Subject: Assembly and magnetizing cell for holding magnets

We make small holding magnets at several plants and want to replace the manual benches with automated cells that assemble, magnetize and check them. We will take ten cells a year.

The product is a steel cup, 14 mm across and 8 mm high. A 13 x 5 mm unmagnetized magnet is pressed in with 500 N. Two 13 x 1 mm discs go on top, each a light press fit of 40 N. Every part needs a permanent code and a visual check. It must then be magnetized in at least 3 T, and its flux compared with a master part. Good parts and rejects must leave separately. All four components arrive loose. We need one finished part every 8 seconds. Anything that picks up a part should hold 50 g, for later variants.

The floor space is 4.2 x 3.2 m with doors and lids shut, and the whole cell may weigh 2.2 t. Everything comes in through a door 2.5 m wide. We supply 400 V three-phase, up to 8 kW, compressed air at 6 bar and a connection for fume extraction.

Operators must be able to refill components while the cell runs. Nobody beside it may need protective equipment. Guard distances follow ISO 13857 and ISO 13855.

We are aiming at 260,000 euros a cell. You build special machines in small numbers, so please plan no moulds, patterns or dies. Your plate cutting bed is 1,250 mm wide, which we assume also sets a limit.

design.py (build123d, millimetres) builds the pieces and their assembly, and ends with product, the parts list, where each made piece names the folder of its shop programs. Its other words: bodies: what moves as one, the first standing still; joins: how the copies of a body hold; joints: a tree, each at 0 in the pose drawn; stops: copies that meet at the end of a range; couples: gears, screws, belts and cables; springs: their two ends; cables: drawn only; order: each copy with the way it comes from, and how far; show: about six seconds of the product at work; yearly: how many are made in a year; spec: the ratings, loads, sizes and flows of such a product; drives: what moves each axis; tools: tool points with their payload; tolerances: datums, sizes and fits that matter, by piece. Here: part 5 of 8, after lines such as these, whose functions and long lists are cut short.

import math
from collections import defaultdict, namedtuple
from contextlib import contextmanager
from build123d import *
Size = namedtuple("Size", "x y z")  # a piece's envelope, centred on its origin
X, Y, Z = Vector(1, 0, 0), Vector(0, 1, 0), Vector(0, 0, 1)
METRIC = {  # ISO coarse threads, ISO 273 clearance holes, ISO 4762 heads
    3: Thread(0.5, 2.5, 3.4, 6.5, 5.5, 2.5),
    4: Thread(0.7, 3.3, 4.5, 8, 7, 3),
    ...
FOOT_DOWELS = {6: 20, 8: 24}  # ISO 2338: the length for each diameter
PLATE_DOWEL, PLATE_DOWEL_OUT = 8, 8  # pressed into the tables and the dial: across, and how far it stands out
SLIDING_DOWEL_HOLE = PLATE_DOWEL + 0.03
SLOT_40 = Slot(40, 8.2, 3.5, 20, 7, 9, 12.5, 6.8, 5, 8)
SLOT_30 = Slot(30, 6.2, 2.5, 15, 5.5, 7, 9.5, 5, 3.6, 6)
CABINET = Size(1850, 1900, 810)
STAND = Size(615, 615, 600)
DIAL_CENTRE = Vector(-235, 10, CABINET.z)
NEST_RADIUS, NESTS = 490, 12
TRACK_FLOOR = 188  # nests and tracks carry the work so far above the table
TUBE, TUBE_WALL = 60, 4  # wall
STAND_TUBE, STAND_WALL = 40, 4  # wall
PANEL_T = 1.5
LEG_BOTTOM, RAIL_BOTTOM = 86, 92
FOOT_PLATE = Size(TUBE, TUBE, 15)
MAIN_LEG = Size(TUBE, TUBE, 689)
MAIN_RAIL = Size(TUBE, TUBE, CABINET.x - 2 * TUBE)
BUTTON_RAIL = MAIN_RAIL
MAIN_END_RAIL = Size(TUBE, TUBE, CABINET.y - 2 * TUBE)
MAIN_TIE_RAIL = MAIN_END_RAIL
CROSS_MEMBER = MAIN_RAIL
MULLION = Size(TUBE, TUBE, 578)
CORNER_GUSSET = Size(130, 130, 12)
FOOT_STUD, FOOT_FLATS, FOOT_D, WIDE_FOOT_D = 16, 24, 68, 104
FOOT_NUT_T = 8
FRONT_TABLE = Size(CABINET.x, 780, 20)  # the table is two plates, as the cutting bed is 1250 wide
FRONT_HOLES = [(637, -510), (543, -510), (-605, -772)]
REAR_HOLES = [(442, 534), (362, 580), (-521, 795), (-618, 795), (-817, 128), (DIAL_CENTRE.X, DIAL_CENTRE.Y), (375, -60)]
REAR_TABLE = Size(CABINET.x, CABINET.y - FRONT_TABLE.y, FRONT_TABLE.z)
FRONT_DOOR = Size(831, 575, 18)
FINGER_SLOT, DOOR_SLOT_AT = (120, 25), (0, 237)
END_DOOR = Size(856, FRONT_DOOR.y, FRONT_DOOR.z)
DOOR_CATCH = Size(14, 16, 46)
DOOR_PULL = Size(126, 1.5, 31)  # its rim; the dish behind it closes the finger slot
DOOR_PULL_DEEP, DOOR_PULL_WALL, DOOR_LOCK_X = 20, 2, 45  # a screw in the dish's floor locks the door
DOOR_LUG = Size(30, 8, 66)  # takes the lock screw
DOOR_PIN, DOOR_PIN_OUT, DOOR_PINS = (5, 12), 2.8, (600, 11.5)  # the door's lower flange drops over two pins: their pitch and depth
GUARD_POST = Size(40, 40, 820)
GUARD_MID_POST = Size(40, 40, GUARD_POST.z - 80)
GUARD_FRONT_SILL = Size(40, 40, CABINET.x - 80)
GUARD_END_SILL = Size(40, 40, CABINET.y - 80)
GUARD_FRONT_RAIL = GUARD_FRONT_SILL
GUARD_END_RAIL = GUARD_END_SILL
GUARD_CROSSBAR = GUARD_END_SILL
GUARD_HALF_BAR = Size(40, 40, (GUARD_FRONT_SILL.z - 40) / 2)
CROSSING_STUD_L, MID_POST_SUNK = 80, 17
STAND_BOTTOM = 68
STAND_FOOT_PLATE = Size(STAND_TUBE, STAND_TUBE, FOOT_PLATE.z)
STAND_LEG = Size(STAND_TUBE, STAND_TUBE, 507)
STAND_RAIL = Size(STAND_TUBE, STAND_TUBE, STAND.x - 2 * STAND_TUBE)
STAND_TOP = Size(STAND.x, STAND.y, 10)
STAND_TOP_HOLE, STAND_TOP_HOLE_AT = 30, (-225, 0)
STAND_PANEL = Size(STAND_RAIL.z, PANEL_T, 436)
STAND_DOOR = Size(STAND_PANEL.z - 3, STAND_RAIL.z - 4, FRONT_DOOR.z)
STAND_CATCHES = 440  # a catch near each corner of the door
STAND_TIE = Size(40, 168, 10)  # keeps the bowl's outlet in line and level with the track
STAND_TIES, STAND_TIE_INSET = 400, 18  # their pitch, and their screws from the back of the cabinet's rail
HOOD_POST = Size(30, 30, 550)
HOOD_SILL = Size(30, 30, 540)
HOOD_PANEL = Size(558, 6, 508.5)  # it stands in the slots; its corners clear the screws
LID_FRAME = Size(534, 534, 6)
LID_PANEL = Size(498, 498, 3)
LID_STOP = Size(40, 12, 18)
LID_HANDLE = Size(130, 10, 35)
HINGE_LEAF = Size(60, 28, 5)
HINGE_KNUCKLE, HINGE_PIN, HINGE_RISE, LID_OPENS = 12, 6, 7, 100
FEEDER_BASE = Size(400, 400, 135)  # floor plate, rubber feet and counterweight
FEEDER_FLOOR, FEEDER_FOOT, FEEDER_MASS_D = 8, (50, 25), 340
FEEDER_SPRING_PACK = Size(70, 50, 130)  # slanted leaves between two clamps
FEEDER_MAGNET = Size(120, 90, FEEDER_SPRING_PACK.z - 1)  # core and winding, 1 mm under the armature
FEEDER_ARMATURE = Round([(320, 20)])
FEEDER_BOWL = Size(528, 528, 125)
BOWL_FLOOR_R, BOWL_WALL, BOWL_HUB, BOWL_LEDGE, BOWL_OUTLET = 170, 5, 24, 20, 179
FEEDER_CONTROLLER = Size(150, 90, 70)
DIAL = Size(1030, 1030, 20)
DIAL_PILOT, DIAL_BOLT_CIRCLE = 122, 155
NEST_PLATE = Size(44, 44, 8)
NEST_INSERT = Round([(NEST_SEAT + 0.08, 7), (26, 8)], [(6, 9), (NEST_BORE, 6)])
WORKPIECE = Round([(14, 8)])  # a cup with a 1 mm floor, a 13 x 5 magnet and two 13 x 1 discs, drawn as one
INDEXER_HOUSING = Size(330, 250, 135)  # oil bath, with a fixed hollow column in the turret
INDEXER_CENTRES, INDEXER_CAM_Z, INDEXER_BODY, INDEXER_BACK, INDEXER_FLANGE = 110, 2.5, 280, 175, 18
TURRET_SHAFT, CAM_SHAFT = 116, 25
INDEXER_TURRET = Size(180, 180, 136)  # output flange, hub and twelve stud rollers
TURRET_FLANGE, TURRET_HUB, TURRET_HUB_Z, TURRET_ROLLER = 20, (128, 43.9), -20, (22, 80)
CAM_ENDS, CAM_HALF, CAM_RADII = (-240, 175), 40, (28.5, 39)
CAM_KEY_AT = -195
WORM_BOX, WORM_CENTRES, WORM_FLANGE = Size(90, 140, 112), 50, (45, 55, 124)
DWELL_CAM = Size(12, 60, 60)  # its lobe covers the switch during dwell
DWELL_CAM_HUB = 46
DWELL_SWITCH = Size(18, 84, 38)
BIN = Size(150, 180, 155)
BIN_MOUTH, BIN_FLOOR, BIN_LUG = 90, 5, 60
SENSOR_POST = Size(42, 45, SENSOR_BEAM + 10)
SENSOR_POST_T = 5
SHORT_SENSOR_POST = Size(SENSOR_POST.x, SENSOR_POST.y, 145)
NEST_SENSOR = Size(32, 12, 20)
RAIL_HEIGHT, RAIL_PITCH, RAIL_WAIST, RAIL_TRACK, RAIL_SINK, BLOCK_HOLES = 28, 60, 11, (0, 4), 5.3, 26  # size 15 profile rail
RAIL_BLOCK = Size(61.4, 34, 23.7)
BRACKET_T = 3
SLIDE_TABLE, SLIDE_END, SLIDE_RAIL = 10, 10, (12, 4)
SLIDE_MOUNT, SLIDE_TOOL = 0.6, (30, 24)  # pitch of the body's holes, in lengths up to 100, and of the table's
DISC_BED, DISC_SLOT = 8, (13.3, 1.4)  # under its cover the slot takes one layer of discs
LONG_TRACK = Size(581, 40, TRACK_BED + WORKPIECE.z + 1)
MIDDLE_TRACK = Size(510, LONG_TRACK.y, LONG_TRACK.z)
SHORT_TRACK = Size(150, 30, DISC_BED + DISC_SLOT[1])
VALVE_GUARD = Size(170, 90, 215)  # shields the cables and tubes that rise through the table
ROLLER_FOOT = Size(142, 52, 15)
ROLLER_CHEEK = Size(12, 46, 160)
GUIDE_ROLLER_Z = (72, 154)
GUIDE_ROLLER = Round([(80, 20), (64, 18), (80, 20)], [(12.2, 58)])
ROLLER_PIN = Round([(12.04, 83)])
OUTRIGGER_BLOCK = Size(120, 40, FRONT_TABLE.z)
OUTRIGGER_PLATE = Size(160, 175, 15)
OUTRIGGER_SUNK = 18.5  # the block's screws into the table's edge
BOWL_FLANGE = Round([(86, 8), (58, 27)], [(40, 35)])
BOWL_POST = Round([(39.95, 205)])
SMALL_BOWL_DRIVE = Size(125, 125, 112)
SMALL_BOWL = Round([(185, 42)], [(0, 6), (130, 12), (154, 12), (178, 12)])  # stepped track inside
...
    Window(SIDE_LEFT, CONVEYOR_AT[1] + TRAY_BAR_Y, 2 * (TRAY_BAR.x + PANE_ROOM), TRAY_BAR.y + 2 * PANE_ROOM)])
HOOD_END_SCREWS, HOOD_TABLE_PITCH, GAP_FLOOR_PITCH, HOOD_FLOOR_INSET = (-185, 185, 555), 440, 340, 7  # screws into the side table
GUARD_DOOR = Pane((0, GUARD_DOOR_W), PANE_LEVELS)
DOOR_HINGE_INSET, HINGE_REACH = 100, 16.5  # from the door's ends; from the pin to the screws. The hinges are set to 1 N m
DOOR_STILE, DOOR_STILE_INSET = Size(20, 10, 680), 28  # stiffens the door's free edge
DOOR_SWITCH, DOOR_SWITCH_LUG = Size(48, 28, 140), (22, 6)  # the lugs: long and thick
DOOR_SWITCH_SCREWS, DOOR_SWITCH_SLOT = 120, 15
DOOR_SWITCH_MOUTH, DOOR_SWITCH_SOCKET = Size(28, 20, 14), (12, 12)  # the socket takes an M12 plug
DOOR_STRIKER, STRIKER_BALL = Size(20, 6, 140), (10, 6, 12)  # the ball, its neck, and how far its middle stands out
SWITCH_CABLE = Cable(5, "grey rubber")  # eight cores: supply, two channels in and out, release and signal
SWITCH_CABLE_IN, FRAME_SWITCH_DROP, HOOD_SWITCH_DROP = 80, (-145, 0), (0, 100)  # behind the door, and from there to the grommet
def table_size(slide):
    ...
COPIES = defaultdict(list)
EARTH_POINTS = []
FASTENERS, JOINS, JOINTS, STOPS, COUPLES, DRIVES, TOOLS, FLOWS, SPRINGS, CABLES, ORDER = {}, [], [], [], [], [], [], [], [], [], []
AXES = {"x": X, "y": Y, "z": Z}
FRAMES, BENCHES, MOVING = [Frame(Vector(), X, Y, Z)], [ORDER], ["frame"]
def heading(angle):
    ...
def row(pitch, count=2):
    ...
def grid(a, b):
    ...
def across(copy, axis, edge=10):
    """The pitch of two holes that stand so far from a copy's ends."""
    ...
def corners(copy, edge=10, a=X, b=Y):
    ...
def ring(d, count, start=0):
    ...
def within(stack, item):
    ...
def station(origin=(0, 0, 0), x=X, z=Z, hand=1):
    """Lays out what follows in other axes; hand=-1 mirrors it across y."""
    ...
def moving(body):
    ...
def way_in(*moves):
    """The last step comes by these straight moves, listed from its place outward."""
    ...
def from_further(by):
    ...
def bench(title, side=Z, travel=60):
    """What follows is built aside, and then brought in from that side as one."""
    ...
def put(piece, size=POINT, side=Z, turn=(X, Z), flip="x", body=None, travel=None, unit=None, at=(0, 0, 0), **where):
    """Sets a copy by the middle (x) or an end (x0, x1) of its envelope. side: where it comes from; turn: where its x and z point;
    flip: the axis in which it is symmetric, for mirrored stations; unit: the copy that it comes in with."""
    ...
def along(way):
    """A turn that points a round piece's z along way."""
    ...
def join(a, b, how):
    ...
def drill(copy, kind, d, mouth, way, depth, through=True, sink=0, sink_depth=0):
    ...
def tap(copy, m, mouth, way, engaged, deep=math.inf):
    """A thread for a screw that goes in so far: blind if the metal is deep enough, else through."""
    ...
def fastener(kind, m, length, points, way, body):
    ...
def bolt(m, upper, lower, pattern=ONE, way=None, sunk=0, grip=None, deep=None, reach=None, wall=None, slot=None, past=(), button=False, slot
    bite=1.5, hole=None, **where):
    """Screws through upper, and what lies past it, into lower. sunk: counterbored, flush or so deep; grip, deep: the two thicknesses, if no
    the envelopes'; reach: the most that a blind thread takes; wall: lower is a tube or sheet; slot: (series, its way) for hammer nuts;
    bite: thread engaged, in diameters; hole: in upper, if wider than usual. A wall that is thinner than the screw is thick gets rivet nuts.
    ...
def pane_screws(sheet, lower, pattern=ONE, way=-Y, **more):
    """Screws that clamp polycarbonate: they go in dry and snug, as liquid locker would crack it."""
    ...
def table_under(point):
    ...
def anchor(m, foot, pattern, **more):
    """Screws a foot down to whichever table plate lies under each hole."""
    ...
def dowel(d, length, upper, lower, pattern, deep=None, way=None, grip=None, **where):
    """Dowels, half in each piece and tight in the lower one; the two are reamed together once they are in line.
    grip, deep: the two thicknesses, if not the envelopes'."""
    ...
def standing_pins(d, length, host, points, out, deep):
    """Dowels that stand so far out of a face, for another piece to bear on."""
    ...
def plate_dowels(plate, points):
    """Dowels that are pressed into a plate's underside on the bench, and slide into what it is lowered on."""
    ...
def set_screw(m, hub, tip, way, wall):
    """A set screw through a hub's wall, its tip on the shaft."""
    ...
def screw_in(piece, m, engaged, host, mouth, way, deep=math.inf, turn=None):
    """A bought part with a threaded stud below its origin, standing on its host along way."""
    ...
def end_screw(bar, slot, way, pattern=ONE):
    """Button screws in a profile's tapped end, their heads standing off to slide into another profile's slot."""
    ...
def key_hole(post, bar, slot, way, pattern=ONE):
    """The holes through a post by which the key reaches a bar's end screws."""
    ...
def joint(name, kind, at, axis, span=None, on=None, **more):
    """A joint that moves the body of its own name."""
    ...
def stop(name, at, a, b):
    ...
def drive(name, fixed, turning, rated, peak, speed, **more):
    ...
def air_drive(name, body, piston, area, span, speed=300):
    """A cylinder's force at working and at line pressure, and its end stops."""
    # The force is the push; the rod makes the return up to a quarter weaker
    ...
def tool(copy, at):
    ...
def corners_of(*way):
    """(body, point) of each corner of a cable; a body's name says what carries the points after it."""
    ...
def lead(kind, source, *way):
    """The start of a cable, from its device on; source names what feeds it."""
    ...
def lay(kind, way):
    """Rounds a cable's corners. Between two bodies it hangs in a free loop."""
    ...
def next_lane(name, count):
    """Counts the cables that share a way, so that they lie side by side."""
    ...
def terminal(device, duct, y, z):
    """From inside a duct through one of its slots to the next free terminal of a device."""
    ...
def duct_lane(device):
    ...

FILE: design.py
def trunk(start, source):
    """The way under the tables from a cable's foot to what feeds it."""
    x, y, z = start
    shift, in_side = CABLE_PITCH * next_lane("trunk", 8), x < -CABINET.x / 2
    choice = COPIES[source]
    fixed = {"Valve terminal":in_side,"Breaker":-1}
    device = choice[fixed[source] if source in fixed else next_lane(source, 2 * len(choice)) // 2]  # two cables to each drive
    if device.x < -CABINET.x / 2:
        port = device.x + CABLE_PITCH * 2 * (next_lane(device.name, 16) - 7.5)
        way = [(x, y, SIDE_TRUNK), (port, device.y0 - 60, SIDE_TRUNK), (port, device.y0, SIDE_TRUNK)]
        return way if source == "Valve terminal" else [(x, y, SIDE_TRUNK + 40), (port, device.y, SIDE_TRUNK + 40), (port, device.y, device.z1)]
    way, duct, level = [], COPIES["Cable duct"][0], DUCT_LEVELS[0] + math.copysign(12, DUCT_LEVELS[0] - device.z)
    edge = math.copysign(BACKPLATE.x / 2 + 30 + shift, x)
    if in_side or max(abs(x) - CABINET.x / 2, abs(y) - CABINET.y / 2) > 0:  # from another floor unit, under the lower rails
        if in_side:
            high = z + 45 if PULSE_SUPPLY.z < z < SIDE_TRUNK else SIDE_TRUNK
            way, x, y = [(x, y, high)], SIDE_DROP[0] - shift, SIDE_DROP[1] - shift
            way.append((x, y, high))
        way += [(x, y, FLOOR_TRUNK), (edge, SIDE_DROP[1] - shift, FLOOR_TRUNK)]
        x, y, _ = way[-1]
    elif abs(x) < BACKPLATE.x / 2 and 0 < duct.y1 - y < SERVO_DRIVE.y:  # over the devices on the backplate
        high, front = CABINET.z - TUBE, duct.y1 - SERVO_DRIVE.y
        way, y = [(x, y, high), (x, front, high)], front
    if device.y < duct.y1:
        lane = duct_lane(device)
        corner = [(edge, y, level)] if y > duct.y0 and abs(x) < abs(edge) - 40 else []
        return [*way, (x, y, level), *corner, (edge, lane, level), *terminal(device, duct, lane, level)]
    corner = [(edge, duct.y1, level)] if y < duct.y1 else []
    return [*way, (x, y, level), *corner, (device.x + shift, device.y, level), (device.x + shift, device.y, device.z1)]


def connect(start, *way, hole=False):
    """Carries a lead on to the table and through it: by the nearest of its large holes, or by a small one under the last point."""
    kind, source, way = *start[:2], start[2] + corners_of(*way)
    x, y, z = way[-1][1]
    with within(FRAMES, FRAMES[0]), moving("frame"):
        plate = table_under(Vector(x, y, 0))
        if source == "Vacuum ejector":  # it stands on the table
            device = COPIES[source][0]
            return lay(kind, way + corners_of((device.x, device.y1 + 100, device.z), (device.x, device.y1, device.z)))
        if hole:
            middle = min((Vector(h) for h in FRONT_HOLES + REAR_HOLES + SIDE_HOLES), key=lambda h: math.hypot(h.X - x, h.Y - y))
            x, y, _ = middle + ring(SIDE_HOLE / 2, 7)[next_lane(tuple(middle), 7)]
            way += corners_of((x, y, z))
        elif plate and z > plate.z1:
            drill(plate,"clear", DROP_HOLE, (round(x), round(y), plate.z1), -Z, plate.size.z)
            with within(BENCHES, ORDER):
                join(put("Grommet", GROMMET, x=round(x), y=round(y), z1=plate.z1 + GROMMET.outside[1][1], travel=GROMMET.z), plate,"press")
        lay(kind, way + corners_of(*trunk((x, y, z), source)))


def cable_clamp(host, mouth, way, deep=math.inf):
    """A clamp for cables that run upright. Gives the middle of its strap."""
    return screw_in("Cable clamp", 4, 4, host, mouth, way, deep, (Z, way)).spot(0, 0, CABLE_CLAMP_RISE)


def earth_stud(host, at, way=-Z):
    stud = put("Earth stud", side=way, turn=along(way), at=at, travel=EARTH_STUD_L)
    join(stud, host,"weld")
    if way == -Z:  # under a frame or a top; the doors are bonded to their frame
        EARTH_POINTS.append(stud.frame.point(Z * EARTH_STUD_L))
    return stud


def earth_screw(table, at, m=6, length=16):
    """Clamps an earth wire's toothed lug under a thick table; the lug isn't drawn"""
    tap(table, m, at, Z, length, table.size.z)
    fastener("Cap screw", m, length, [at], -Z, table.body)
    EARTH_POINTS.append(FRAMES[-1].point(at - Z * m))


def drop(kind, source, port, out, hole=False):
    """A lead that leaves its device sideways, and then goes down."""
    connect(lead(kind, source, port, Vector(port) + out), hole=hole)


def end_of(start):
    return FRAMES[-1].own(start[2][-1][1] - FRAMES[-1].origin)


def carried(start, *way):
    return *start[:2], start[2] + corners_of(*way)


def panel_wiring():
    """Mains from the inlet to every device on the backplate, 24 V from the supply, and the controller's bus."""
    first = {name:copies[0] for name, copies in COPIES.items() if copies}
    breakers, contactors, (inlet, earth) = COPIES["Breaker"], COPIES["Contactor"], COPIES["Terminal row"]
    drives, low_voltage = COPIES["Servo drive"] + COPIES["Inverter"], COPIES["Stepper drive"] + [first["Valve terminal"]]
    nets = [
        (MAINS_WIRE, breakers[0], breakers[1:]),  # the feed is looped on from its upper terminals
        (MAINS_WIRE, breakers[0], contactors[:1]),
        (MAINS_WIRE, contactors[0], contactors[1:]),
        (MAINS_WIRE, contactors[1], [first["Branch breakers"], first["Belt relay"]]),
        (MAINS_WIRE, first["Branch breakers"], drives + [first["Vibrator controller"]]),
        (MAINS_WIRE, breakers[1], [first["Power supply"]]),
        (SIGNAL_LEAD, first["Power supply"], low_voltage + [first["Controller"], first["Safety relay"]]),
        (SIGNAL_LEAD, first["Safety relay"], contactors + COPIES["Stepper drive"] + [first["Valve terminal"]]),
        (SIGNAL_LEAD, first["Controller"], drives + low_voltage + [first["Vibrator controller"], first["Belt relay"]]),
        (WIRE_PAIR, first["Power supply"], [first["Light board"]]),
        (WIRE_PAIR, first["Controller"], [first["Light board"]] * len(LIGHT_CHANNELS)),
    ]
    for kind, source, loads in nets:
        for load in loads:
            duct, y = COPIES["Cable duct"][load.z == source.z], duct_lane(load)
            ends = terminal(source, duct, y, duct.z), terminal(load, duct, y, duct.z)
            if abs(ends[0][0][0] - ends[1][0][0]) < 2 * CABLE_BEND * kind.d and load.z != source.z and kind != WIRE_PAIR:  # one over the other: straight down
                x = min(row(DUCT_SLOT[0], DUCT_SLOTS), key=lambda v: max(abs(v - d.x) - d.size.x / 2 for d in (source, load)))
                lay(kind, corners_of((x, y, ends[0][1][2]), (x, y, ends[1][1][2])))
            else:
                lay(kind, corners_of(*ends[0][::-1], *ends[1]))
    upper, edge = COPIES["Cable duct"][1], BACKPLATE.x / 2 + 120
    plug = put("Mains plug", MAINS_PLUG, side=Y, turn=along(-Y), x=inlet.x, y1=CABINET.y / 2 - 3 * TUBE, z0=0)
    held = first["Backplate"].y0 - CABLE_CLAMP_RISE
    lay(SUPPLY_CABLE, corners_of((inlet.x, plug.y0, plug.z), (inlet.x, held, plug.z), (inlet.x, held, inlet.z0)))
    under = inlet.z0 - MOTOR_LEAD.d / 2  # earth and neutral end on the terminal row; the live cores go on to the isolator
    switch, air = first["Isolator"], first["Air service unit"]
    line, load = (switch.z + port for port in row(SERVICE_PORTS))
    lay(MOTOR_LEAD, corners_of((inlet.x, held, under), (inlet.x, inlet.y0 - 40, under), (edge, inlet.y0 - 40, under), (edge, inlet.y0 - 40, line),
        (edge, switch.y, line), (switch.x0, switch.y, line)))
    lay(MOTOR_LEAD, corners_of((switch.x0, switch.y, load), (edge, switch.y, load), (edge, inlet.y, upper.z + 10),
        *terminal(breakers[0], upper, inlet.y, upper.z + 10)))
    for x, y, z in EARTH_POINTS:
        lay(EARTH_WIRE, corners_of((earth.x, earth.y, earth.z0), (earth.x, earth.y, FLOOR_TRUNK), (x, y, FLOOR_TRUNK), (x, y, z)))
    valves, side_valves = COPIES["Valve terminal"]
    line, load = (air.z + port for port in row(SERVICE_PORTS))
    riser, ahead = air.x0 - 2 * TUBE + 10, valves.y - 2 * TUBE
    lay(AIR_HOSE, corners_of((riser, CABINET.y / 2 - 3 * TUBE, AIR_HOSE.d), (riser, ahead, AIR_HOSE.d), (riser, ahead, line), (riser, air.y, line),
        (air.x0, air.y, line)))
    lay(AIR_HOSE, corners_of((air.x0, air.y, load), (edge + TUBE, air.y, load), (edge + TUBE, valves.y, load), (edge + TUBE, valves.y, valves.z0 - TUBE),
        (valves.x, valves.y, valves.z0 - TUBE), (valves.x, valves.y, valves.z0)))
    for kind, source in ((AIR_HOSE, None), (SIGNAL_LEAD,"Controller"), (WIRE_PAIR,"Safety relay")):
        port = Vector(side_valves.x1 - 10 - 4 * kind.d, side_valves.y - 10, side_valves.z1 - 22)
        way = trunk(port - Y * 120, source or "Controller")
        if not source:
            way = way[:3] + [(valves.x - 50, valves.y, FLOOR_TRUNK), (valves.x - 50, valves.y, valves.z0)]
        lay(kind, corners_of((port.X, side_valves.y0, SIDE_TRUNK), *way))
    cooler, bank = first["Coil cooler"], first["Pulse supply"]
    for y in row(WATER_HOSE.d * 6):  # flow and return; the pulse supply passes the water on through the coils' leads
        lay(WATER_HOSE, corners_of((cooler.x0 + CASE_FLANGE, cooler.y + y, cooler.z), (bank.x1 - CASE_FLANGE, cooler.y + y, cooler.z)))
    for name, source in (("Laser source","Branch breakers"), ("Vision computer","Breaker"), ("Pulse supply","Branch breakers"),
        ("Coil cooler","Breaker")):
        case = first[name]
        for k, (kind, feeder) in enumerate(((MOTOR_LEAD, source), (SIGNAL_LEAD,"Controller"))):
            connect(lead(kind, feeder, (case.x + 60 + 20 * k, case.y0 + 90, case.z1)))


# ==== Layout, in the order of assembly

QUARTERS = (X, Y, -X, -Y)  # x of each side of a cabinet, whose outside is then -y


def sides(size):
    """Goes round a cabinet: in each side's axes, its number, its length and how far out it lies."""
    for k, x in enumerate(QUARTERS):
        with station(x=x):
            yield (k, size.x, size.y / 2) if k % 2 == 0 else (k, size.y, size.x / 2)

def tube_frame(size, leg, rails, plate, bottom, rail_bottom):
    """Four legs on tapped plates, welded to an upper and a lower rail on each side. leg, plate and rails are (piece, size);
    a rail with -1 after these lies end for end."""
    def rail(piece, size, end=1, **where):
        return put(piece, size, side=-Y, turn=(Z * end, X * end), travel=80, **where)

    legs, lower, upper = [], [], []
    for k, long, out in sides(size):
        pad = put(*plate, x1=long / 2, y0=-out, z0=bottom)
        legs.append(put(*leg, x=pad.x, y=pad.y, z0=pad.z1))
        join(pad, legs[-1],"weld")
    for k, long, out in sides(size):
        lower.append(rail(*rails[k][0], y0=-out, z0=rail_bottom))
        upper.append(rail(*rails[k][1], y0=-out, z1=legs[0].z1))
        for tube in (lower[k], upper[k]):
            join(tube, legs[k],"weld")
            join(tube, legs[k - 1],"weld")
    return legs, lower, upper


def feet(foot, plates):
    for pad in plates:
        tap(pad, FOOT_STUD, (pad.x, pad.y, pad.z1), -Z, pad.size.z, pad.size.z)
        with bench("foot", -Z):
            put(foot, x=pad.x, y=pad.y)
            put("Foot nut", x=pad.x, y=pad.y, z=pad.z0 - FOOT_NUT_T, travel=80)


def cross_members(piece, size, rails, places):
    members = [put(piece, size, turn=along(X), y=y, z=rails[0].z, travel=80) for y in places]
    for member in members:
        join(member, rails[1],"weld")
        join(member, rails[3],"weld")
    return members


def lead_through(tube, x, z):
    """A way for cables through a tube of the frame, from the back of a case outside it."""
    drill(tube,"clear", DROP_HOLE, (x, tube.y0, z), Y, TUBE)
    join(put("Grommet", GROMMET, side=Y, turn=along(Y), x=x, y1=tube.y1 + GROMMET.outside[1][1], z=z), tube,"press")


def stop_button(rail, x):
    box = put("Stop box", STOP_BOX, side=-Y, x=x, y1=rail.y0, z=rail.z)
    bolt(4, box, rail, row(across(box, X, 6)), grip=BOX_LUG[1], wall=TUBE_WALL)
    lead_through(rail, x, box.z)
    for channel in row(SIGNAL_LEAD.d):
        drop(SIGNAL_LEAD,"Safety relay", (x + channel, box.y1, box.z), Y * (TUBE + 30))


def services():
    """Mains and air are shut off and padlocked from outside."""
    post = COPIES["Service mullion"][0]
    with station(x=QUARTERS[1]):
        for device, z in zip((("Isolator", ISOLATOR), ("Air service unit", AIR_SERVICE_UNIT)), SERVICE_LEVELS):
            case = put(*device, side=-Y, y1=post.y0, z=z)
            bolt(4, case, post, row(across(case, Z, 6)), grip=BOX_LUG[1], wall=TUBE_WALL)
            for port in row(SERVICE_PORTS):
                lead_through(post, 0, z + port)


def table_plate(piece, size, member, side):
    """Lies on one side of the cross member's middle, with its left dowel in a hole and its right one in a slot."""
    dowels = [Vector(x, member.y + side * TABLE_DOWEL_Y, member.z1) for x in row(2 * TABLE_DOWEL_X)]
    with bench("table plate"):
        plate = put(piece, size, y=member.y + side * size.y / 2, z0=member.z1)
        plate_dowels(plate, dowels)
    drill(member, "ream", SLIDING_DOWEL_HOLE, dowels[0], -Z, TUBE_WALL)
    return plate


def main_cabinet():
    plain_rail, end_rail = ("Main rail", MAIN_RAIL), ("Main end rail", MAIN_END_RAIL)
    rails = [(plain_rail, ("Button rail", BUTTON_RAIL)), (end_rail, ("End button rail", MAIN_END_RAIL)), (plain_rail, ("Button rail", BUTTON_RAIL, -1)),
        (("Main tie rail", MAIN_TIE_RAIL), end_rail)]
    seam = FRONT_TABLE.y - CABINET.y / 2
    with bench("main frame"):
        legs, lower, upper = tube_frame(CABINET, ("Main leg", MAIN_LEG), rails, ("Foot plate", FOOT_PLATE), LEG_BOTTOM, RAIL_BOTTOM)
        for k, long, out in sides(CABINET):
            mullion = put("Service mullion" if k == 1 else "Mullion", MULLION, side=-Y, y0=-out, z0=lower[k].z1, travel=80)
            corner = put("Corner gusset", CORNER_GUSSET, x0=TUBE - long / 2, y0=TUBE - out, z1=legs[0].z1)
            for a, b in ((mullion, lower[k]), (mullion, upper[k]), (corner, upper[k]), (corner, upper[k - 1])):
                join(a, b,"weld")
            earth_stud(mullion, (0, mullion.y1, DOOR_EARTH_Z), Y)
            for x in row(long / 2 - TUBE / 2):
                lug = put("Door lug", DOOR_LUG, side=-Y, x=x + DOOR_LOCK_X, y0=DOOR_INSET - out - DOOR_PULL.y / 2 + DOOR_PULL_DEEP, z1=mullion.z1)
                join(lug, upper[k],"weld")
        places = (seam, seam + SHELF.y - TUBE)
        under, over = (cross_members("Cross member", CROSS_MEMBER, level, places) for level in (lower, upper))
        feet("Levelling foot", COPIES["Foot plate"])
    shelf = put("Shelf", SHELF, x=SHELF_X, y0=under[0].y0, z0=under[0].z1)
    for member in under:
        bolt(4, shelf, member, row(across(shelf, X, 40) / 2, 3), wall=TUBE_WALL)
    for case in (put("Laser source", LASER_SOURCE, x0=shelf.x0 + TUBE / 2, y=shelf.y, z0=shelf.z1),
        put("Vision computer", VISION_COMPUTER, x1=shelf.x1, y=shelf.y, z0=shelf.z1)):
        bolt(4, case, shelf, corners(case), grip=4, wall=SHELF.z)
    plate = control_panel(under[0].y0)
    for member in (under[0], over[0]):
        bolt(4, plate, member, row(across(plate, X, 25) / 3, 4), wall=TUBE_WALL, z=member.z)
    tables = table_plate("Front table", FRONT_TABLE, over[0], -1), table_plate("Rear table", REAR_TABLE, over[0], 1)
    for k, long, out in sides(CABINET):
        corner = COPIES["Corner gusset"][k]
        bolt(10, tables[k // 2], corner, wall=CORNER_GUSSET.z, x=corner.x0 + TABLE_SCREW_INSET, y=corner.y0 + TABLE_SCREW_INSET)
    for table in tables:
        bolt(8, table, over[0], row(across(over[0], X, 25)), wall=TUBE_WALL, hole=SEAM_SCREW_HOLE)
    for k, _, _ in sides(CABINET):
        if k < len(STOP_BOXES):
            stop_button(upper[k], STOP_BOXES[k])
    services()
    corner = COPIES["Corner gusset"][0]
    earth_stud(corner, (corner.x0 + 2 * TABLE_SCREW_INSET, corner.y0 + TABLE_SCREW_INSET / 2, corner.z0))
    for table in tables:
        earth_screw(table, Vector(TABLE_EARTH_X, table.y, table.z0))
    return lower


def control_panel(face):
    with bench("control panel", -Y):
        plate = put("Backplate", BACKPLATE, y1=face, z0=BACKPLATE_Z)
        for z in DUCT_LEVELS:
            duct = put("Cable duct", CABLE_DUCT, side=-Y, y1=plate.y0, z=z)
            bolt(4, duct, plate, row(across(duct, X, 20)), grip=2, button=True, wall=BACKPLATE.y, hole=DUCT_SCREW_HOLE)
        power = [*[("Breaker", BREAKER)] * 3, *[("Contactor", CONTACTOR)] * 2, ("Branch breakers", BRANCH_BREAKERS), ("Belt relay", BELT_RELAY),
            ("Safety relay", SAFETY_RELAY), ("Power supply", POWER_SUPPLY), ("Controller", CONTROLLER)]
        for z, devices, start in zip(DIN_LEVELS, (power, [("Terminal row", TERMINAL_ROW)] * 2), (RAIL_GAP, 2 * DEVICE_GAP)):
            rail = put("Din rail", DIN_RAIL, side=-Y, y1=plate.y0, z=z)
            bolt(4, rail, plate, row(across(rail, X, 20) / 2, 3), grip=1, button=True, wall=BACKPLATE.y)
            x = rail.x0 + start
            for device in devices:
                case = put(*device, side=-Y, x0=x, y1=rail.y0 + 4, z=z)
                join(case, rail,"clamp")
                x = case.x1 + RAIL_GAP
        x, z = plate.x0 + DEVICE_GAP, DRIVE_LEVEL
        for device in [("Servo drive", SERVO_DRIVE)] * 5 + [("Stepper drive", STEPPER_DRIVE)] * 2 + [("Inverter", INVERTER),
            ("Vibrator controller", VIBRATOR_CONTROLLER)]:
            case = put(*device, side=-Y, x0=x, y1=plate.y0, z=z)
            bolt(4, case, plate, row(across(case, Z, 7)), grip=4, wall=BACKPLATE.y)
            x = case.x1 + DEVICE_GAP - 5
        holes = grid(X * LIGHT_BOARD_HOLES[0], Z * LIGHT_BOARD_HOLES[1])
        middle = Vector(x + LIGHT_BOARD.x / 2, plate.y0, z)
        for offset in holes:
            screw_in("Board pillar", 3, 5, plate, middle + offset, -Y, BACKPLATE.y)
        put("Light board", side=-Y, turn=(X, -Y), at=middle - Y * BOARD_PILLAR_L)
        fastener("Button screw", 3, 8, [middle + offset - Y * (BOARD_PILLAR_L + LIGHT_BOARD.z) for offset in holes], -Y,"frame")
        valves = put("Valve terminal", VALVE_TERMINAL, side=-Y, x1=plate.x1 - DEVICE_GAP, y1=plate.y0, z=z)
        bolt(4, valves, plate, row(across(valves, X)), grip=25, wall=BACKPLATE.y)
        inlet = COPIES["Terminal row"][0]
        cable_clamp(plate, (inlet.x, plate.y0, inlet.z0 - 35), -Y, BACKPLATE.y)
    return plate


def door(piece, size, left, right, sill, lug, earth):
    """A lift-out door: its foot stands on two pins, its head lies on two magnets, and it opens only when the screw in its pull is undone."""
    face, middle = left.y0 + DOOR_INSET, (left.x1 + right.x0) / 2
    catches = []
    for post, way, where in ((left, X, {"x0":left.x1}), (right, -X, {"x1":right.x0})):
        catches.append(put("Door catch", DOOR_CATCH, side=way, y0=face + PANEL_T, z=lug.z1 - CATCH_DROP, **where))
        bolt(4, catches[-1], post, row(across(catches[-1], Z, 7)), wall=TUBE_WALL)
    pins = [Vector(middle + x, face + DOOR_PINS[1], sill.z1) for x in row(DOOR_PINS[0])]
    standing_pins(*DOOR_PIN, sill, pins, DOOR_PIN_OUT, TUBE_WALL)
    way_in(Z * (2 * DOOR_PIN[1]), -Y * (TUBE / 2))
    with bench("door", -Y):
        leaf = put(piece, size, side=-Y, turn=(-X, Y), x=middle, y0=face, z0=sill.z1)
        pull = put("Door pull", DOOR_PULL, side=-Y, x=middle, y1=face, z=leaf.z + DOOR_SLOT_AT[1], travel=25)
        join(pull, leaf,"press")
        stud = earth_stud(leaf, (math.copysign(2 * TUBE, middle), face + PANEL_T, DOOR_EARTH_Z), Y)
    way_in(Z * (DOOR_PIN_OUT + 0.1), -Y * 40)
    for pin in pins:
        drill(leaf,"clear", DOOR_PIN[0] + 1, pin, Z, PANEL_T)
    for catch in catches:
        join(leaf, catch,"magnet")
    bolt(5, pull, lug, way=-Y, grip=DOOR_PULL_WALL, wall=DOOR_LUG.y, x=lug.x, y=lug.y0, z=pull.z)
    from_further(DOOR_PULL_DEEP)
    slack = earth.y + 2 * TUBE  # enough to stand the door aside
    lay(EARTH_WIRE, corners_of(stud.spot(0, 0, EARTH_STUD_L), (stud.x, slack, stud.z), (0, slack, stud.z), earth.spot(0, 0, EARTH_STUD_L)))


def main_doors(sills):
    legs, plain_mullions = COPIES["Main leg"], COPIES["Mullion"]
    mullions = [plain_mullions[0], *COPIES["Service mullion"], *plain_mullions[1:]]
    for k, _, _ in sides(CABINET):
        for posts, lug in zip(((legs[k - 1], mullions[k]), (mullions[k], legs[k])), COPIES["Door lug"][2 * k:]):
            door(*(("End door", END_DOOR) if k % 2 else ("Front door", FRONT_DOOR)), *posts, sills[k], lug, COPIES["Earth stud"][k])


def guard_sides():
    posts = [put("Guard post", GUARD_POST, turn=(-Y, Z), x1=long / 2, y0=-out, z0=CABINET.z) for _, long, out in sides(CABINET)]
    for k, _, out in sides(CABINET):
        with bench("sill", travel=GUARD_POST.z + 10):
            sill = put(*(("Guard end sill", GUARD_END_SILL) if k % 2 else ("Guard front sill", GUARD_FRONT_SILL)), turn=along(X), y0=-out,
                z0=CABINET.z)
            with bench("mid post", X, sill.size.z / 2 + 40):
                middle = put("Guard mid post", GUARD_MID_POST, y=sill.y, z0=sill.z1)
                end_screw(middle, SLOT_40, -Z)
            key_hole(sill, middle, SLOT_40, -Z)
            for way, post in ((X, posts[k]), (-X, posts[k - 1])):
                end_screw(sill, SLOT_40, way)
                key_hole(post, sill, SLOT_40, way)
        with station((0, 0, CABINET.z)):
            anchor(6, sill, row(across(sill, X, SILL_SCREW_INSET)), sunk=SLOT_40.deep)


def guard_roof():
    top, posts, rails = CABINET.z + GUARD_POST.z, COPIES["Guard post"], []
    with bench("roof"):
        long_bar = put("Guard crossbar", GUARD_CROSSBAR, turn=along(Y), z1=top)
        drill(long_bar,"clear", METRIC[8].clear, (long_bar.x1, 0, long_bar.z), -X, SLOT_40.cell)
        put("Crossing stud", side=X, turn=along(X), x=CROSSING_STUD_L / 2, z=long_bar.z, travel=CROSSING_STUD_L)
        bars = []
        for k, _, _ in sides(CABINET):
            bars.append(put("Guard half bar", GUARD_HALF_BAR, side=-Y, turn=along(Y), y1=long_bar.y0, z1=top) if k % 2 else long_bar)
            if k % 2:
                tap(bars[k], 8, (0, long_bar.y0, long_bar.z), -Y, (CROSSING_STUD_L - SLOT_40.cell) / 2)
            end_screw(bars[k], SLOT_40, -Y)
        sheets = [put("Roof pane", ROOF_PANE, side=spot.normalized(), turn=(X, Y), at=spot, z0=ROOF_LEVEL)
            for spot in grid(X * sum(ROOF_PANE.xs), Y * sum(ROOF_PANE.zs))]
        for k, long, out in sides(CABINET):
            rails.append(put(*(("Guard end rail", GUARD_END_RAIL) if k % 2 else ("Guard front rail", GUARD_FRONT_RAIL)), side=X, turn=along(X),
                y0=-out, z1=top, travel=long / 2))
            key_hole(rails[k], bars[k], SLOT_40, -Y)
            for sheet in sheets:  # each lies in the slots of four bars, with room to grow
                if sheet.y < 0:
                    join(sheet, rails[k], "rests")
                    join(sheet, bars[k], "rests")
        for k, _, _ in sides(CABINET):
            for way, post in ((X, posts[k]), (-X, posts[k - 1])):
                end_screw(rails[k], SLOT_40, way)
                key_hole(post, rails[k], SLOT_40, way)
    for k, _, _ in sides(CABINET):
        bolt(8, rails[k], COPIES["Guard mid post"][k], sunk=MID_POST_SUNK)


def pane(piece, size, face, side=-Y, **more):
    """Sets a clear sheet with its inner face at y = face."""
    return put(piece, size, side=side, at=size.middle, y1=face, **more)


def frame_screws(sheet, k, places=FRAME_SCREWS):
    """Screws a pane to the sill and the rail of side k, and to the mid post if it lies on it."""
    kind = "end" if k % 2 else "front"
    for bar in (COPIES[f"Guard {kind} {name}"][k // 2] for name in ("sill", "rail")):
        pane_screws(sheet, bar, [X * x for x in places], slot=(SLOT_40, X), x=0, z=bar.z)
    if sheet.x0 < 0 < sheet.x1:
        pane_screws(sheet, COPIES["Guard mid post"][k], slot=(SLOT_40, Z), x=0)


def guard_panes():
    with station(x=QUARTERS[0]):
        frame_screws(pane("Front pane", FRONT_PANE, -CABINET.y / 2, travel=LONG_TRACK.x / 2), 0)
    with station(x=QUARTERS[1]):
        with bench("end pane", -Y, MIDDLE_TRACK.x / 2):
            sheet = pane("End pane", END_PANE, -CABINET.x / 2)
            cover = put("Drag cover", DRAG_COVER, side=-Y, x=DRAG_WINDOW.x, y1=sheet.y0, z=DRAG_WINDOW.z)
            pane_screws(sheet, cover, corners(cover, DRAG_COVER_RIM / 2, X, Z), Y)
        frame_screws(sheet, 1)
    with station(x=QUARTERS[2]):
        sheet = pane("Rear pane", REAR_PANE, -CABINET.y / 2, Z, travel=GUARD_POST.z)
        frame_screws(sheet, 2)
        for bowl in COPIES["Small bowl"]:  # its feed hose and its lead
            for z in (bowl.z1 - FEED_HOSE_DROP, CABINET.z + OVER_SILL):
                drill(sheet, "clear", DROP_HOLE, (bowl.x, sheet.y0, z), Y, PANE_T)
            join(put("Grommet", GROMMET, side=Y, turn=along(Y), x=bowl.x, y1=sheet.y1 + GROMMET.outside[1][1], z=z), sheet, "press")


def corner_blocks(sheet, way, other, places, doorway=False):
    """Blocks in the corner between a sheet, which faces way, and one to come, which faces the other way; or at the edge of a doorway."""
    blocks = []
    for place in places:
        with station(place, way, way.cross(other)):
            blocks.append(put("Corner block", CORNER_BLOCK, side=-X, x1=0, y1=0, travel=10))
            if doorway:
                way_in(Y * CORNER_BLOCK.z, X * CORNER_BLOCK.z)
            pane_screws(sheet, blocks[-1], way=X, z=CORNER_SCREW_Z)
    return blocks


def close_corners(sheet, blocks):
    for corner in blocks:
        with within(FRAMES, corner.frame):
            pane_screws(sheet, corner, way=Y, z=-CORNER_SCREW_Z)


def side_hood_floor():
    """Shuts the gaps before and behind the table, and that between the cabinets."""
    table = COPIES["Side table"][0]
    with station(z=Y):
        floor = pane("Side hood floor", SIDE_HOOD_FLOOR, table.y0)
        for z in (table.z0 + HOOD_FLOOR_INSET, table.z1 - HOOD_FLOOR_INSET):
            pane_screws(floor, table, row(X * HOOD_TABLE_PITCH, 3), z=z)
        pane_screws(floor, table, row(Z * GAP_FLOOR_PITCH, 3), x=table.x1 - HOOD_FLOOR_INSET)


def side_hood_end():
    """Gives the blocks that it has for the front wall, the rear wall and the roof."""
    with within(FRAMES, FRAMES[0]), station(x=QUARTERS[3]):
        table = COPIES["Side table"][0]
        with bench("hood end", -Y, 2 * REJECT_BOX.x):
            wall = pane("Side hood end", SIDE_HOOD_END, table.y0)
            front, rear = (corner_blocks(wall, -Y, way, [(x, wall.y1, z) for z in CORNER_BLOCK_LEVELS]) for way, x in ((X, -HOOD_FRONT), (-X, -HOOD_REAR)))
            roof = corner_blocks(wall, -Y, Z, [(wall.x + x, wall.y1, wall.z1) for x in row(CORNER_BLOCK_PITCH)])
        pane_screws(wall, table, [X * x for x in HOOD_END_SCREWS], x=0, z=table.z)
    return front, rear, roof


def side_hood(front, rear, roof):
    """Closes the hood, from the blocks of its end wall on."""
    floor = COPIES["Side hood floor"][0]
    with station(x=QUARTERS[3]):
        for way, x, blocks in ((X, -HOOD_FRONT, front), (-X, -HOOD_REAR, rear)):
            with bench("left pane", -Y, 20):
                sheet = pane("Left pane", LEFT_PANE, -CABINET.x / 2, x=way.X * LEFT_PANE.middle.X)
                blocks += corner_blocks(sheet, Y, way, [(x, sheet.y0, z) for z in CORNER_BLOCK_LEVELS])
            frame_screws(sheet, 3, (sheet.x0 + LEFT_PANE_INSET, sheet.x1 - LEFT_PANE_INSET))
    for x, piece, size, face, blocks in ((-X, "Side hood rear", SIDE_HOOD_REAR, -HOOD_REAR, rear), (X, "Side hood front", SIDE_HOOD_FRONT, HOOD_FRONT, front)):
        with station(x=x):
            places = [size.middle.X + offset for offset in row(CORNER_BLOCK_PITCH)]
            blocks += corner_blocks(floor, -Z, -Y, [(place, face, floor.z1) for place in places])
            with bench("hood wall", travel=GUARD_POST.z + 2 * TUBE):
                wall = pane(piece, size, face)
                roof += corner_blocks(wall, -Y, Z, [(place, face, wall.z1) for place in places])
            close_corners(wall, blocks)
    with station(z=Y):
        close_corners(pane("Side hood roof", SIDE_HOOD_ROOF, -ROOF_LEVEL, -X), roof)


def guard_door(name, sheet, edge, level, jambs, run):
    """A door that is hinged beside a fixed sheet's edge. jambs: what takes the two screws of its switch;
    run: the way of the switch's cable over the table."""
    with station((edge + DOOR_GAP / 2, sheet.y1, level)):
        switch = put("Door switch", DOOR_SWITCH, side=-X, x1=jambs[0].x0, y0=DOOR_STRIKER.y)
        way_in(-X * DOOR_SWITCH.x, -Y * DOOR_SWITCH.z)
        for jamb, z in zip(jambs, row(DOOR_SWITCH_SCREWS)):
            slot = (SLOT_40, Z) if jamb.piece == "Guard post" else None
            bolt(6, switch, jamb, way=-X, grip=DOOR_SWITCH_LUG[1], button=True, slotted=True, slot=slot, y=jamb.y, z=z)
        pin, hinges = -Y * (PANE_T + HINGE_RISE), []
        screws = dict(pattern=row(Z * HINGE_SCREWS), way=-Y, grip=PANE_T + HINGE_LEAF.z)
        levels, backings = row(GUARD_DOOR.z - 2 * DOOR_HINGE_INSET), []
        for z in levels:
            backings.append(put("Corner block", CORNER_BLOCK, x=-HINGE_REACH, y0=0, z=z))
            way_in(X * CORNER_BLOCK.z, -Y * CORNER_BLOCK.z)
        with moving(name), bench("guard door", -Y):
            leaf = put("Guard door", GUARD_DOOR, x0=DOOR_GAP / 2, y1=0)
            stile = put("Door stile", DOOR_STILE, side=-Y, x=leaf.x1 - DOOR_STILE_INSET, y1=leaf.y0)
            pane_screws(leaf, stile, row(across(stile, Z, 15)), Y)
            striker = put("Door striker", DOOR_STRIKER, side=Y, x=stile.x, y0=0)
            handle = put("Lid handle", LID_HANDLE, side=-Y, turn=(Z, -Y), x=stile.x, y1=stile.y0)
            bolt(5, striker, handle, row(across(handle, Z, LID_HANDLE.y / 2)), Y, past=[leaf, stile])
            for z in levels:
                fixed = put("Hinge fixed leaf", side=-Y, turn=(Z, -Y), at=pin + Z * z, body="frame")
                turning = put("Hinge lid leaf", turn=(Z, -Y), at=pin + Z * z, unit=fixed)
                bolt(4, turning, put("Corner block", CORNER_BLOCK, side=Y, x=HINGE_REACH, y0=0, z=z), past=[leaf], **screws)
                hinges.append(fixed)
        for fixed, backing in zip(hinges, backings):
            bolt(4, fixed, backing, past=[sheet], **screws)
        joint(name, "hinge", pin, -Z, (0, LID_OPENS), holds_by=[fixed.name, turning.name])
        stop(name, 0, striker, switch)
        stop(name, LID_OPENS, turning, fixed)
        down = Vector(switch.x, SWITCH_CABLE_IN)
        foot = down + Z * (table_under(down + Vector(run)).z1 + CABLE_BEND * SWITCH_CABLE.d)
        connect(lead(SWITCH_CABLE, "Safety relay", (switch.x, switch.y1 + DOOR_SWITCH_SOCKET[1], 0), down, foot, foot + Vector(run)))


def guard_doors():
    for side, x, post in zip(("Front", "End", "Rear"), QUARTERS, COPIES["Guard post"]):
        with station(x=x):
            sheet = COPIES[f"{side} pane"][0]
            guard_door(f"{side.lower()} guard door", sheet, sheet.x1, sheet.z, (post, post), FRAME_SWITCH_DROP)
    wall, (left, right) = COPIES["Side hood front"][0], (HOOD_DOOR_X + x for x in row(HOOD_DOORWAY.wide))
    jambs = corner_blocks(wall, -Y, -X, [(right, wall.y1, HOOD_DOOR_Z + z - CORNER_SCREW_Z) for z in row(DOOR_SWITCH_SCREWS)], doorway=True)
    guard_door("side hood door", wall, left, HOOD_DOOR_Z, jambs, HOOD_SWITCH_DROP)


def feeder_stand():
    rail = ("Stand rail", STAND_RAIL)
    legs, lower, upper = tube_frame(STAND, ("Stand leg", STAND_LEG), [(rail, rail)] * 4, ("Stand foot plate", STAND_FOOT_PLATE), STAND_BOTTOM,
        STAND_RAIL_BOTTOM)
    for k, _, out in sides(STAND):
        if k:
            panel = put("Stand panel", STAND_PANEL, side=-Y, y0=STAND_INSET - out, z0=lower[k].z1)
            join(panel, legs[k],"weld")
            join(panel, legs[k - 1],"weld")
    for x in row(STAND_TIES):
        join(put("Stand tie", STAND_TIE, side=Y, x=x, y0=lower[2].y1, z1=RAIL_BOTTOM), lower[2],"weld")
    top = put("Stand top", STAND_TOP, z1=STAND.z)
    for rail in upper:
        join(top, rail,"weld")
    feet("Levelling foot", COPIES["Stand foot plate"][-4:])
    face = STAND_INSET - STAND.y / 2
    catches = []
    for rail, way, where in ((lower[0], Z, {"z0":lower[0].z1}), (upper[0], -Z, {"z1":upper[0].z0})):
        for x in row(STAND_CATCHES):
            catches.append(put("Door catch", DOOR_CATCH, side=way, turn=(way, X), x=x, y0=face + PANEL_T, **where))
            bolt(4, catches[-1], rail, row(across(catches[-1], X, 7)), wall=STAND_WALL)
    controller = put("Feeder controller", FEEDER_CONTROLLER, side=-Z, y=CONTROLLER_Y, z1=top.z0)
    bolt(4, controller, top, row(across(controller, X)), grip=3)
    earth_stud(top, (controller.x1 + STAND_TUBE, controller.y, top.z0))
    leaf = put("Stand door", STAND_DOOR, side=-Y, turn=(Z, Y), y0=face, z=(lower[0].z + upper[0].z) / 2)
    for catch in catches:
        join(leaf, catch,"magnet")
    return top


def bowl_feeder(top):
    base = put("Feeder base", FEEDER_BASE, z0=top.z1)
    magnet, armature = base.z1 + FEEDER_MAGNET.z / 2, base.z1 + FEEDER_SPRING_PACK.z + FEEDER_ARMATURE.z
    bolt(8, base, top, ring(FEEDER_BASE.x - 24, 4, 45), grip=FEEDER_FLOOR, wall=STAND_TOP.z)
    bolt(10, put("Feeder bowl", FEEDER_BOWL, z0=armature), base, way=Z, grip=BOWL_HUB, deep=FEEDER_ARMATURE.z)
    box, hole = COPIES["Feeder controller"][-1], Vector(STAND_TOP_HOLE_AT)
    gap = heading(135) * (FEEDER_BASE.x / 2)  # between two spring packs
    lay(MOTOR_LEAD, corners_of((-30, FEEDER_MAGNET.y / 2, magnet), gap + Z * magnet, hole + Z * magnet, hole + Z * box.z, (0, 0, box.z),
        (0, box.y1, box.z)))
    drop(MOTOR_LEAD,"Branch breakers", (30, box.y1, box.z), Y * 50)
    drop(SIGNAL_LEAD,"Controller", (45, box.y1, box.z), Y * 50)

def hood(name, top):
    size = Size(*[HOOD_SILL.z + 2 * SLOT_30.cell] * 2, HOOD_POST.z)
    posts = [put("Hood post", HOOD_POST, turn=(-Y, Z), x1=long / 2, y0=-out, z0=top.z1) for _, long, out in sides(size)]

    def bar(k, piece, **where):
        with bench("hood bar", travel=size.z + 10):
            copy = put(piece, HOOD_SILL, turn=along(X), y0=-size.y / 2, **where)
            for way, post in ((X, posts[k]), (-X, posts[k - 1])):
                end_screw(copy, SLOT_30, way)
                key_hole(post, copy, SLOT_30, way)
        return copy

    sills = [bar(k,"Hood sill", z0=top.z1) for k, _, _ in sides(size)]
    for k, _, _ in sides(size):
        bolt(3, sills[k], top, row(across(sills[k], X, HOOD_SCREW_INSET)), sunk=SLOT_30.cell - SLOT_30.deep - 2)
    for k, _, _ in sides(size):
        panel = put("Hood outlet panel" if k == 2 else "Hood panel", HOOD_PANEL, turn=(-X, Z), y=sills[k].y, z0=sills[k].z1 - SLOT_30.deep,
            travel=size.z)
    rails = [bar(k,"Hood rail", z1=posts[0].z1) for k, _, _ in sides(size)]
    level, edge = rails[0].z1, (LID_FRAME.y + HOOD_SILL.z) / 4
    rest = put("Lid stop", LID_STOP, side=Y, y0=rails[0].y1, z=rails[0].z)
    bolt(4, rest, rails[0], row(across(rest, X)), slot=(SLOT_30, X))
    joint(name,"hinge", (0, edge, level + HINGE_RISE), -X, (0, LID_OPENS))
    with moving(name), bench("lid"):
        lid = put("Lid frame", LID_FRAME, z1=level)
        panel = put("Lid panel", LID_PANEL, side=-Z, z1=lid.z0)
        bolt(3, panel, lid, corners(panel, 5), button=True)
        handle = put("Lid handle", LID_HANDLE, y=lid.y0 + HANDLE_INSET, z0=level)
        bolt(5, lid, handle, row(across(handle, X, LID_HANDLE.y / 2)))
    for x in (-HINGE_X, HINGE_X):
        fixed = put("Hinge fixed leaf", at=(x, edge, level + HINGE_RISE))
        leaf = put("Hinge lid leaf", at=(x, edge, level + HINGE_RISE), body=name, unit=fixed)
        screws = dict(pattern=row(X * HINGE_SCREWS), way=Z, grip=HINGE_LEAF.z, button=True, x=x, z=level)
        bolt(4, fixed, rails[2], slot=(SLOT_30, X), y=rails[2].y, **screws)
        bolt(4, leaf, lid, y=2 * edge - rails[2].y, **screws)
    JOINTS[-1]["holds_by"] = [fixed.name, leaf.name]
    stop(name, 0, lid, rest)
    stop(name, LID_OPENS, leaf, fixed)


def feeders(sills):
    for name, centre, x, sill in zip(("front lid","end lid"), (FRONT_FEEDER, END_FEEDER), QUARTERS, sills):
        with station(centre, x):
            with bench("feeder", -Y, FEEDER_WAY_IN):
                top = feeder_stand()
                bowl_feeder(top)
                hood(name, top)
            for bar in COPIES["Stand tie"][-2:]:
                bolt(8, sill, bar, wall=STAND_TIE.z, y=sill.y1 - STAND_TIE_INSET)
                way_in(Z * (2 * TUBE), -Y * TUBE)


def indexer():
    """Twelve stops, a 270 degree cam: one turn of the cam shaft is one step of 30 degrees."""
    with station(DIAL_CENTRE, -Y):
        dowels = [spot + Y * INDEXER_DOWEL_AT.Y for spot in row(X * (2 * INDEXER_DOWEL_AT.X))]  # for a hole and a slot in the housing
        standing_pins(PLATE_DOWEL, FOOT_DOWELS[PLATE_DOWEL], COPIES["Rear table"][0], dowels, PLATE_DOWEL_OUT, REAR_TABLE.z)
        with bench("indexer", travel=400):
            housing = put("Indexer housing", INDEXER_HOUSING, z0=0)
            cam_axis = Vector(0, INDEXER_CENTRES, housing.z + INDEXER_CAM_Z)
            turret = put("Indexer turret", INDEXER_TURRET, z=cam_axis.Z - TURRET_HUB_Z, body="dial", unit=housing)
            joint("dial","hinge", (0, 0, cam_axis.Z), Z)
            joint("cam shaft","hinge", cam_axis, X)
            with moving("cam shaft"):
                cam = put("Indexer cam", at=cam_axis, unit=housing)
                lobe = put("Dwell cam", DWELL_CAM, side=X, at=cam_axis, x1=CAM_ENDS[1] - 5)
                set_screw(4, lobe, cam_axis + (lobe.x, 0, CAM_SHAFT / 2), Z, (DWELL_CAM_HUB - CAM_SHAFT) / 2)
            motor = put("Dial gearmotor", side=-X, at=cam_axis + X * CAM_KEY_AT, travel=120)
            wheel = put("Worm wheel shaft", at=cam_axis + X * CAM_KEY_AT, body="cam shaft", unit=motor)
            bolt(8, motor, housing, grid(Y * WORM_SCREWS[0], Z * WORM_SCREWS[1]), -X, grip=WORM_FLANGE[1] - WORM_FLANGE[0], reach=16,
                x=-INDEXER_BODY / 2, y=cam_axis.Y, z=cam_axis.Z)
        drill(housing, "ream", SLIDING_DOWEL_HOLE, dowels[0], Z, INDEXER_FLANGE)
        anchor(10, housing, grid(dowels[1] - dowels[0], Y * INDEXER_SCREWS), grip=INDEXER_FLANGE, y=INDEXER_DOWEL_AT.Y)
        switch = put("Dwell switch", DWELL_SWITCH, side=X, x=lobe.x, y=cam_axis.Y, z0=0)
        anchor(4, switch, row(across(switch, Y, 5)), sunk=15)
        drop(SIGNAL_LEAD,"Controller", (switch.x1, switch.y, switch.z), X * TUBE)
        drop(MOTOR_LEAD,"Inverter", motor.spot(-90, WORM_CENTRES, -180), -X * 50)
    COUPLES.append({"follows":"cam shaft","drive":"dial","ratio":NESTS,"between":[cam.name, turret.name],"unit":True})  # the mean ratio, without the dwell
    drive("dial", motor, wheel, 200, 350, 80, brake=True)  # 76 N m and 70 rpm at the cam: a step takes 0.64 s and 54 N m; the rollers set the rating
    return turret


def dial(turret):
    with station(DIAL_CENTRE), moving("dial"):
        with bench("dial"):
            plate, home = put("Dial", DIAL, z0=turret.z1), COPIES["Nest sensor"][-1]
            mark = Vector(round(home.x), round(home.y), plate.z0)  # a screw head tells the low sensor which nest is the first
            tap(plate, 5, mark, Z, 12)
            fastener("Cap screw", 5, 12, [mark], -Z,"dial")
            used, spare = ring(DIAL_BOLT_CIRCLE, 2, DIAL_DOWEL_ANGLE)
            plate_dowels(plate, [used + Z * plate.z0])  # the pilot centres the dial; the dowel clocks it in the turret's radial slot
            drill(plate, "ream", PLATE_DOWEL, spare + Z * plate.z1, -Z, DIAL.z)  # takes the dowel if a jam has spoilt the first seat
        bolt(8, plate, turret, ring(DIAL_BOLT_CIRCLE, 6, 30), sunk=True, deep=TURRET_FLANGE)
        for k, spot in enumerate(ring(2 * NEST_RADIUS, NESTS)):
            with station(spot, spot.normalized()):
                nest = put("Nest plate", NEST_PLATE, z0=plate.z1)
                insert = put("Nest insert", NEST_INSERT, z1=nest.z1 + NEST_INSERT.outside[1][1])
                join(insert, nest,"press")
                stem = NEST_INSERT.outside[0][0] / 2
                set_screw(4, nest, (stem, 0, nest.z), X, nest.x1 - stem)
                dowel(5, 12, nest, plate, row((X - Y) * NEST_SCREWS))
                bolt(5, nest, plate, row((X + Y) * NEST_SCREWS), sunk=5)
                join(put("Open workpiece" if k in OPEN_NESTS else "Workpiece", WORKPIECE, z0=TRACK_FLOOR), insert,"rests")
        tool(insert, spot + Z * TRACK_FLOOR)


def table_fittings():
    with station((0, 0, CABINET.z)):
        for piece, (x, y) in zip(("Front bin","Bin","Bin"), BINS):
            box = put(piece, BIN, x=x, y=y, z0=0)
            anchor(5, box, row(across(box, Y, 7)), grip=BIN_FLOOR)
        guard = put("Valve guard", VALVE_GUARD, x=REAR_HOLES[-1][0], y=REAR_HOLES[-1][1], z0=0)
        anchor(5, guard, row(across(guard, X, 15)), grip=BRACKET_T)


def anvil():
    with station(DIAL_CENTRE + heading(PRESS_ANGLE) * NEST_RADIUS):
        post = put("Anvil post", ANVIL_POST, z0=0)
        bolt(10, COPIES["Rear table"][0], post)
        from_further(TUBE)
        under_head = COPIES["Indexer turret"][0].z1 - ANVIL_GAP - ANVIL_PAD[1]
        tap(post, FOOT_STUD, Z * post.z1, -Z, round(ANVIL_STUD + post.z1 - under_head) + 2)
        with bench("anvil pad"):
            put("Anvil pad", z=under_head)
            put("Foot nut", side=-Z, z=post.z1, travel=ANVIL_STUD)


def nest_sensors(which):
    with station((0, 0, CABINET.z)):
        for x, y, angle, tall in SENSOR_POSTS[which]:
            with station((x, y, 0), heading(angle)):
                with bench("sensor"):
                    post = put(*(("Sensor post", SENSOR_POST) if tall else ("Short sensor post", SHORT_SENSOR_POST)), z0=0)
                    sensor = put("Nest sensor", NEST_SENSOR, side=-Y, y1=post.y0, z1=post.z1)
                    bolt(3, sensor, post, row(across(sensor, X, 4)), deep=SENSOR_POST_T)
                anchor(5, post, row(across(post, X)), grip=SENSOR_POST_T, y=post.y1 - 10)
                connect(lead(SIGNAL_LEAD,"Controller", (0, sensor.y - 2, sensor.z0)))


def roller_stand():
    with station((*ROLLER_STAND, CABINET.z)):
        with bench("roller stand"):
            foot = put("Roller foot", ROLLER_FOOT, z0=0)
            cheeks = [put("Roller cheek", ROLLER_CHEEK, turn=(way, Z), at=way * ((ROLLER_PIN.z - ROLLER_CHEEK.x) / 2), z0=foot.z1) for way in (X, -X)]
            for cheek in cheeks:
                bolt(5, foot, cheek, row(across(cheek, Y)), sunk=True)
            for name, z in zip(("lower roller","upper roller"), GUIDE_ROLLER_Z):
                put("Guide roller", GUIDE_ROLLER, side=Y, turn=along(X), z=z, body=name, travel=80)
                pin = put("Roller pin", ROLLER_PIN, side=X, turn=along(X), z=z, travel=100)
                joint(name,"hinge", (0, 0, z), X)
                for cheek in cheeks:
                    join(pin, cheek,"press")
        anchor(6, foot, row(across(foot, X, 14)), sunk=True)


def small_bowls():
    for x, track in zip(SMALL_BOWLS, COPIES["Short track"]):
        with station((x, CABINET.y / 2, CABINET.z)):
            bar = put("Outrigger block", OUTRIGGER_BLOCK, side=Y, y0=0, z1=0)
            bolt(8, bar, COPIES["Rear table"][0], row(across(bar, X, 15)), sunk=OUTRIGGER_SUNK)
            plate = put("Outrigger plate", OUTRIGGER_PLATE, y0=0, z0=0)
            bolt(8, bar, plate, row(across(bar, X, 40)), sunk=True)
            flange = put("Bowl flange", BOWL_FLANGE, y=SMALL_BOWL_OUT, z0=plate.z1)
            bolt(5, flange, plate, ring(BOWL_FLANGE_SCREWS, 4, 45), grip=BOWL_FLANGE.outside[0][1])
            post = put("Bowl post", BOWL_POST, y=flange.y, z0=plate.z1)
            set_screw(4, flange, (0, post.y1, flange.z + 4), Y, (BOWL_FLANGE.outside[1][0] - BOWL_POST.x) / 2)
            tap(post, 10, (0, post.y, post.z1), -Z, 15)
            bowl = put("Small bowl", SMALL_BOWL, y=post.y, z0=post.z1 + SMALL_BOWL_DRIVE.z)
            put("Small bowl lid", SMALL_BOWL_LID, y=post.y, z0=bowl.z1, unit=bowl)
            connect(lead(MAINS_WIRE,"Vibrator controller", (0, post.y0 - 5, post.z1), (0, post.y0 - 5, OVER_SILL), (0, -TUBE - 15, OVER_SILL)))
            end, way = track.spot(SHORT_TRACK.x / 2, 0, (SHORT_TRACK.z - DISC_SLOT[1]) / 2), track.frame.x
            lay(FEED_HOSE, corners_of((0, bowl.y0, bowl.z1 - FEED_HOSE_DROP), (0, bowl.y0 - 80, bowl.z1 - FEED_HOSE_DROP), end + way * 80, end))


def middle_of(copy):
    return Vector(copy.x, copy.y, copy.z)


def placed(point, way):
    """A point as the x, y, z words of bolt, but for the one along way."""
    return {name:point.dot(axis) for name, axis in AXES.items() if not axis.dot(way)}


def air_slide(name, piece, size, carrier, push, face, **where):
    """A guided slide screwed to its carrier from behind. Gives its body and its table."""
    body = put(piece, size, side=face, turn=(push, face), flip="y", **where)
    offset = push * ((SLIDE_END + 1) / 2) + face * ((SLIDE_TABLE + 1) / 2)
    table = put(piece + " table", table_size(size), turn=(push, face), flip="y", at=middle_of(body) + offset, body=name, unit=body)
    seated = min(size.x, 100)
    holes = grid(push * (SLIDE_MOUNT * seated), push.cross(face) * (size.y - 14))
    bolt(4, carrier, body, holes, -face, sunk=True, reach=7, **placed(middle_of(body) + push * ((size.x - seated) / 2), face))
    joint(name,"slide", middle_of(body), push, (0, size.stroke))
    air_drive(name, body, table, math.pi * size.bore**2 / 4, (0, size.stroke))
    return body, table


def on_table(copy, table, push, face, back=35):
    holes = grid(push * SLIDE_TOOL[0], push.cross(face) * SLIDE_TOOL[1])
    bolt(4, copy, table, holes, face, sunk=True, deep=SLIDE_TABLE, **placed(middle_of(table) + push * (table.size.x / 2 - back), face))


def under_table(copy, table, wide):
    bolt(4, copy, table, row(wide * SLIDE_TOOL[1]), -Z, sunk=True, deep=SLIDE_END, x=table.x, y=table.y)


def fittings(host, points, way):
    for point in points:
        screw_in("Speed fitting", 5, 2.5, host, point, way)


def bearing(housing, shaft_body, at, way, side):
    """A 6000 bearing, standing on at along way, pressed into its housing. Gives its inner ring."""
    outer = put("Bearing outer ring", side=side, turn=along(way), at=at, body=housing.body, travel=20)
    join(outer, housing,"press")
    return put("Bearing inner ring", turn=along(way), at=at, body=shaft_body, unit=outer)


def guide(kind, size, bed, body, run, up, start, *blocks_at):
    """A profile rail from start along run, screwed to its bed, and its blocks so far along it, the farthest first."""
    rail = put(kind + " rail", size, side=up, turn=(run, up), at=start + run * (size.x / 2) + up * (size.z / 2))
    bolt(4, rail, bed, row(run * RAIL_PITCH, int((size.x - 12) // RAIL_PITCH) + 1), up, sunk=RAIL_SINK)
    return [put("Rail block", RAIL_BLOCK, side=-run, turn=(run, up), at=start + run * at + up * (RAIL_HEIGHT - RAIL_BLOCK.z / 2), body=body,
        travel=at + RAIL_BLOCK.x) for at in blocks_at]


def couple_shafts(coupling, way, out, shafts, flat=0):
    for end, d in zip((-1, 1), shafts):
        set_screw(4, coupling, middle_of(coupling) + way * (end * 9) + out * (d / 2 - flat), out, (coupling.size.x - d) / 2 + flat)
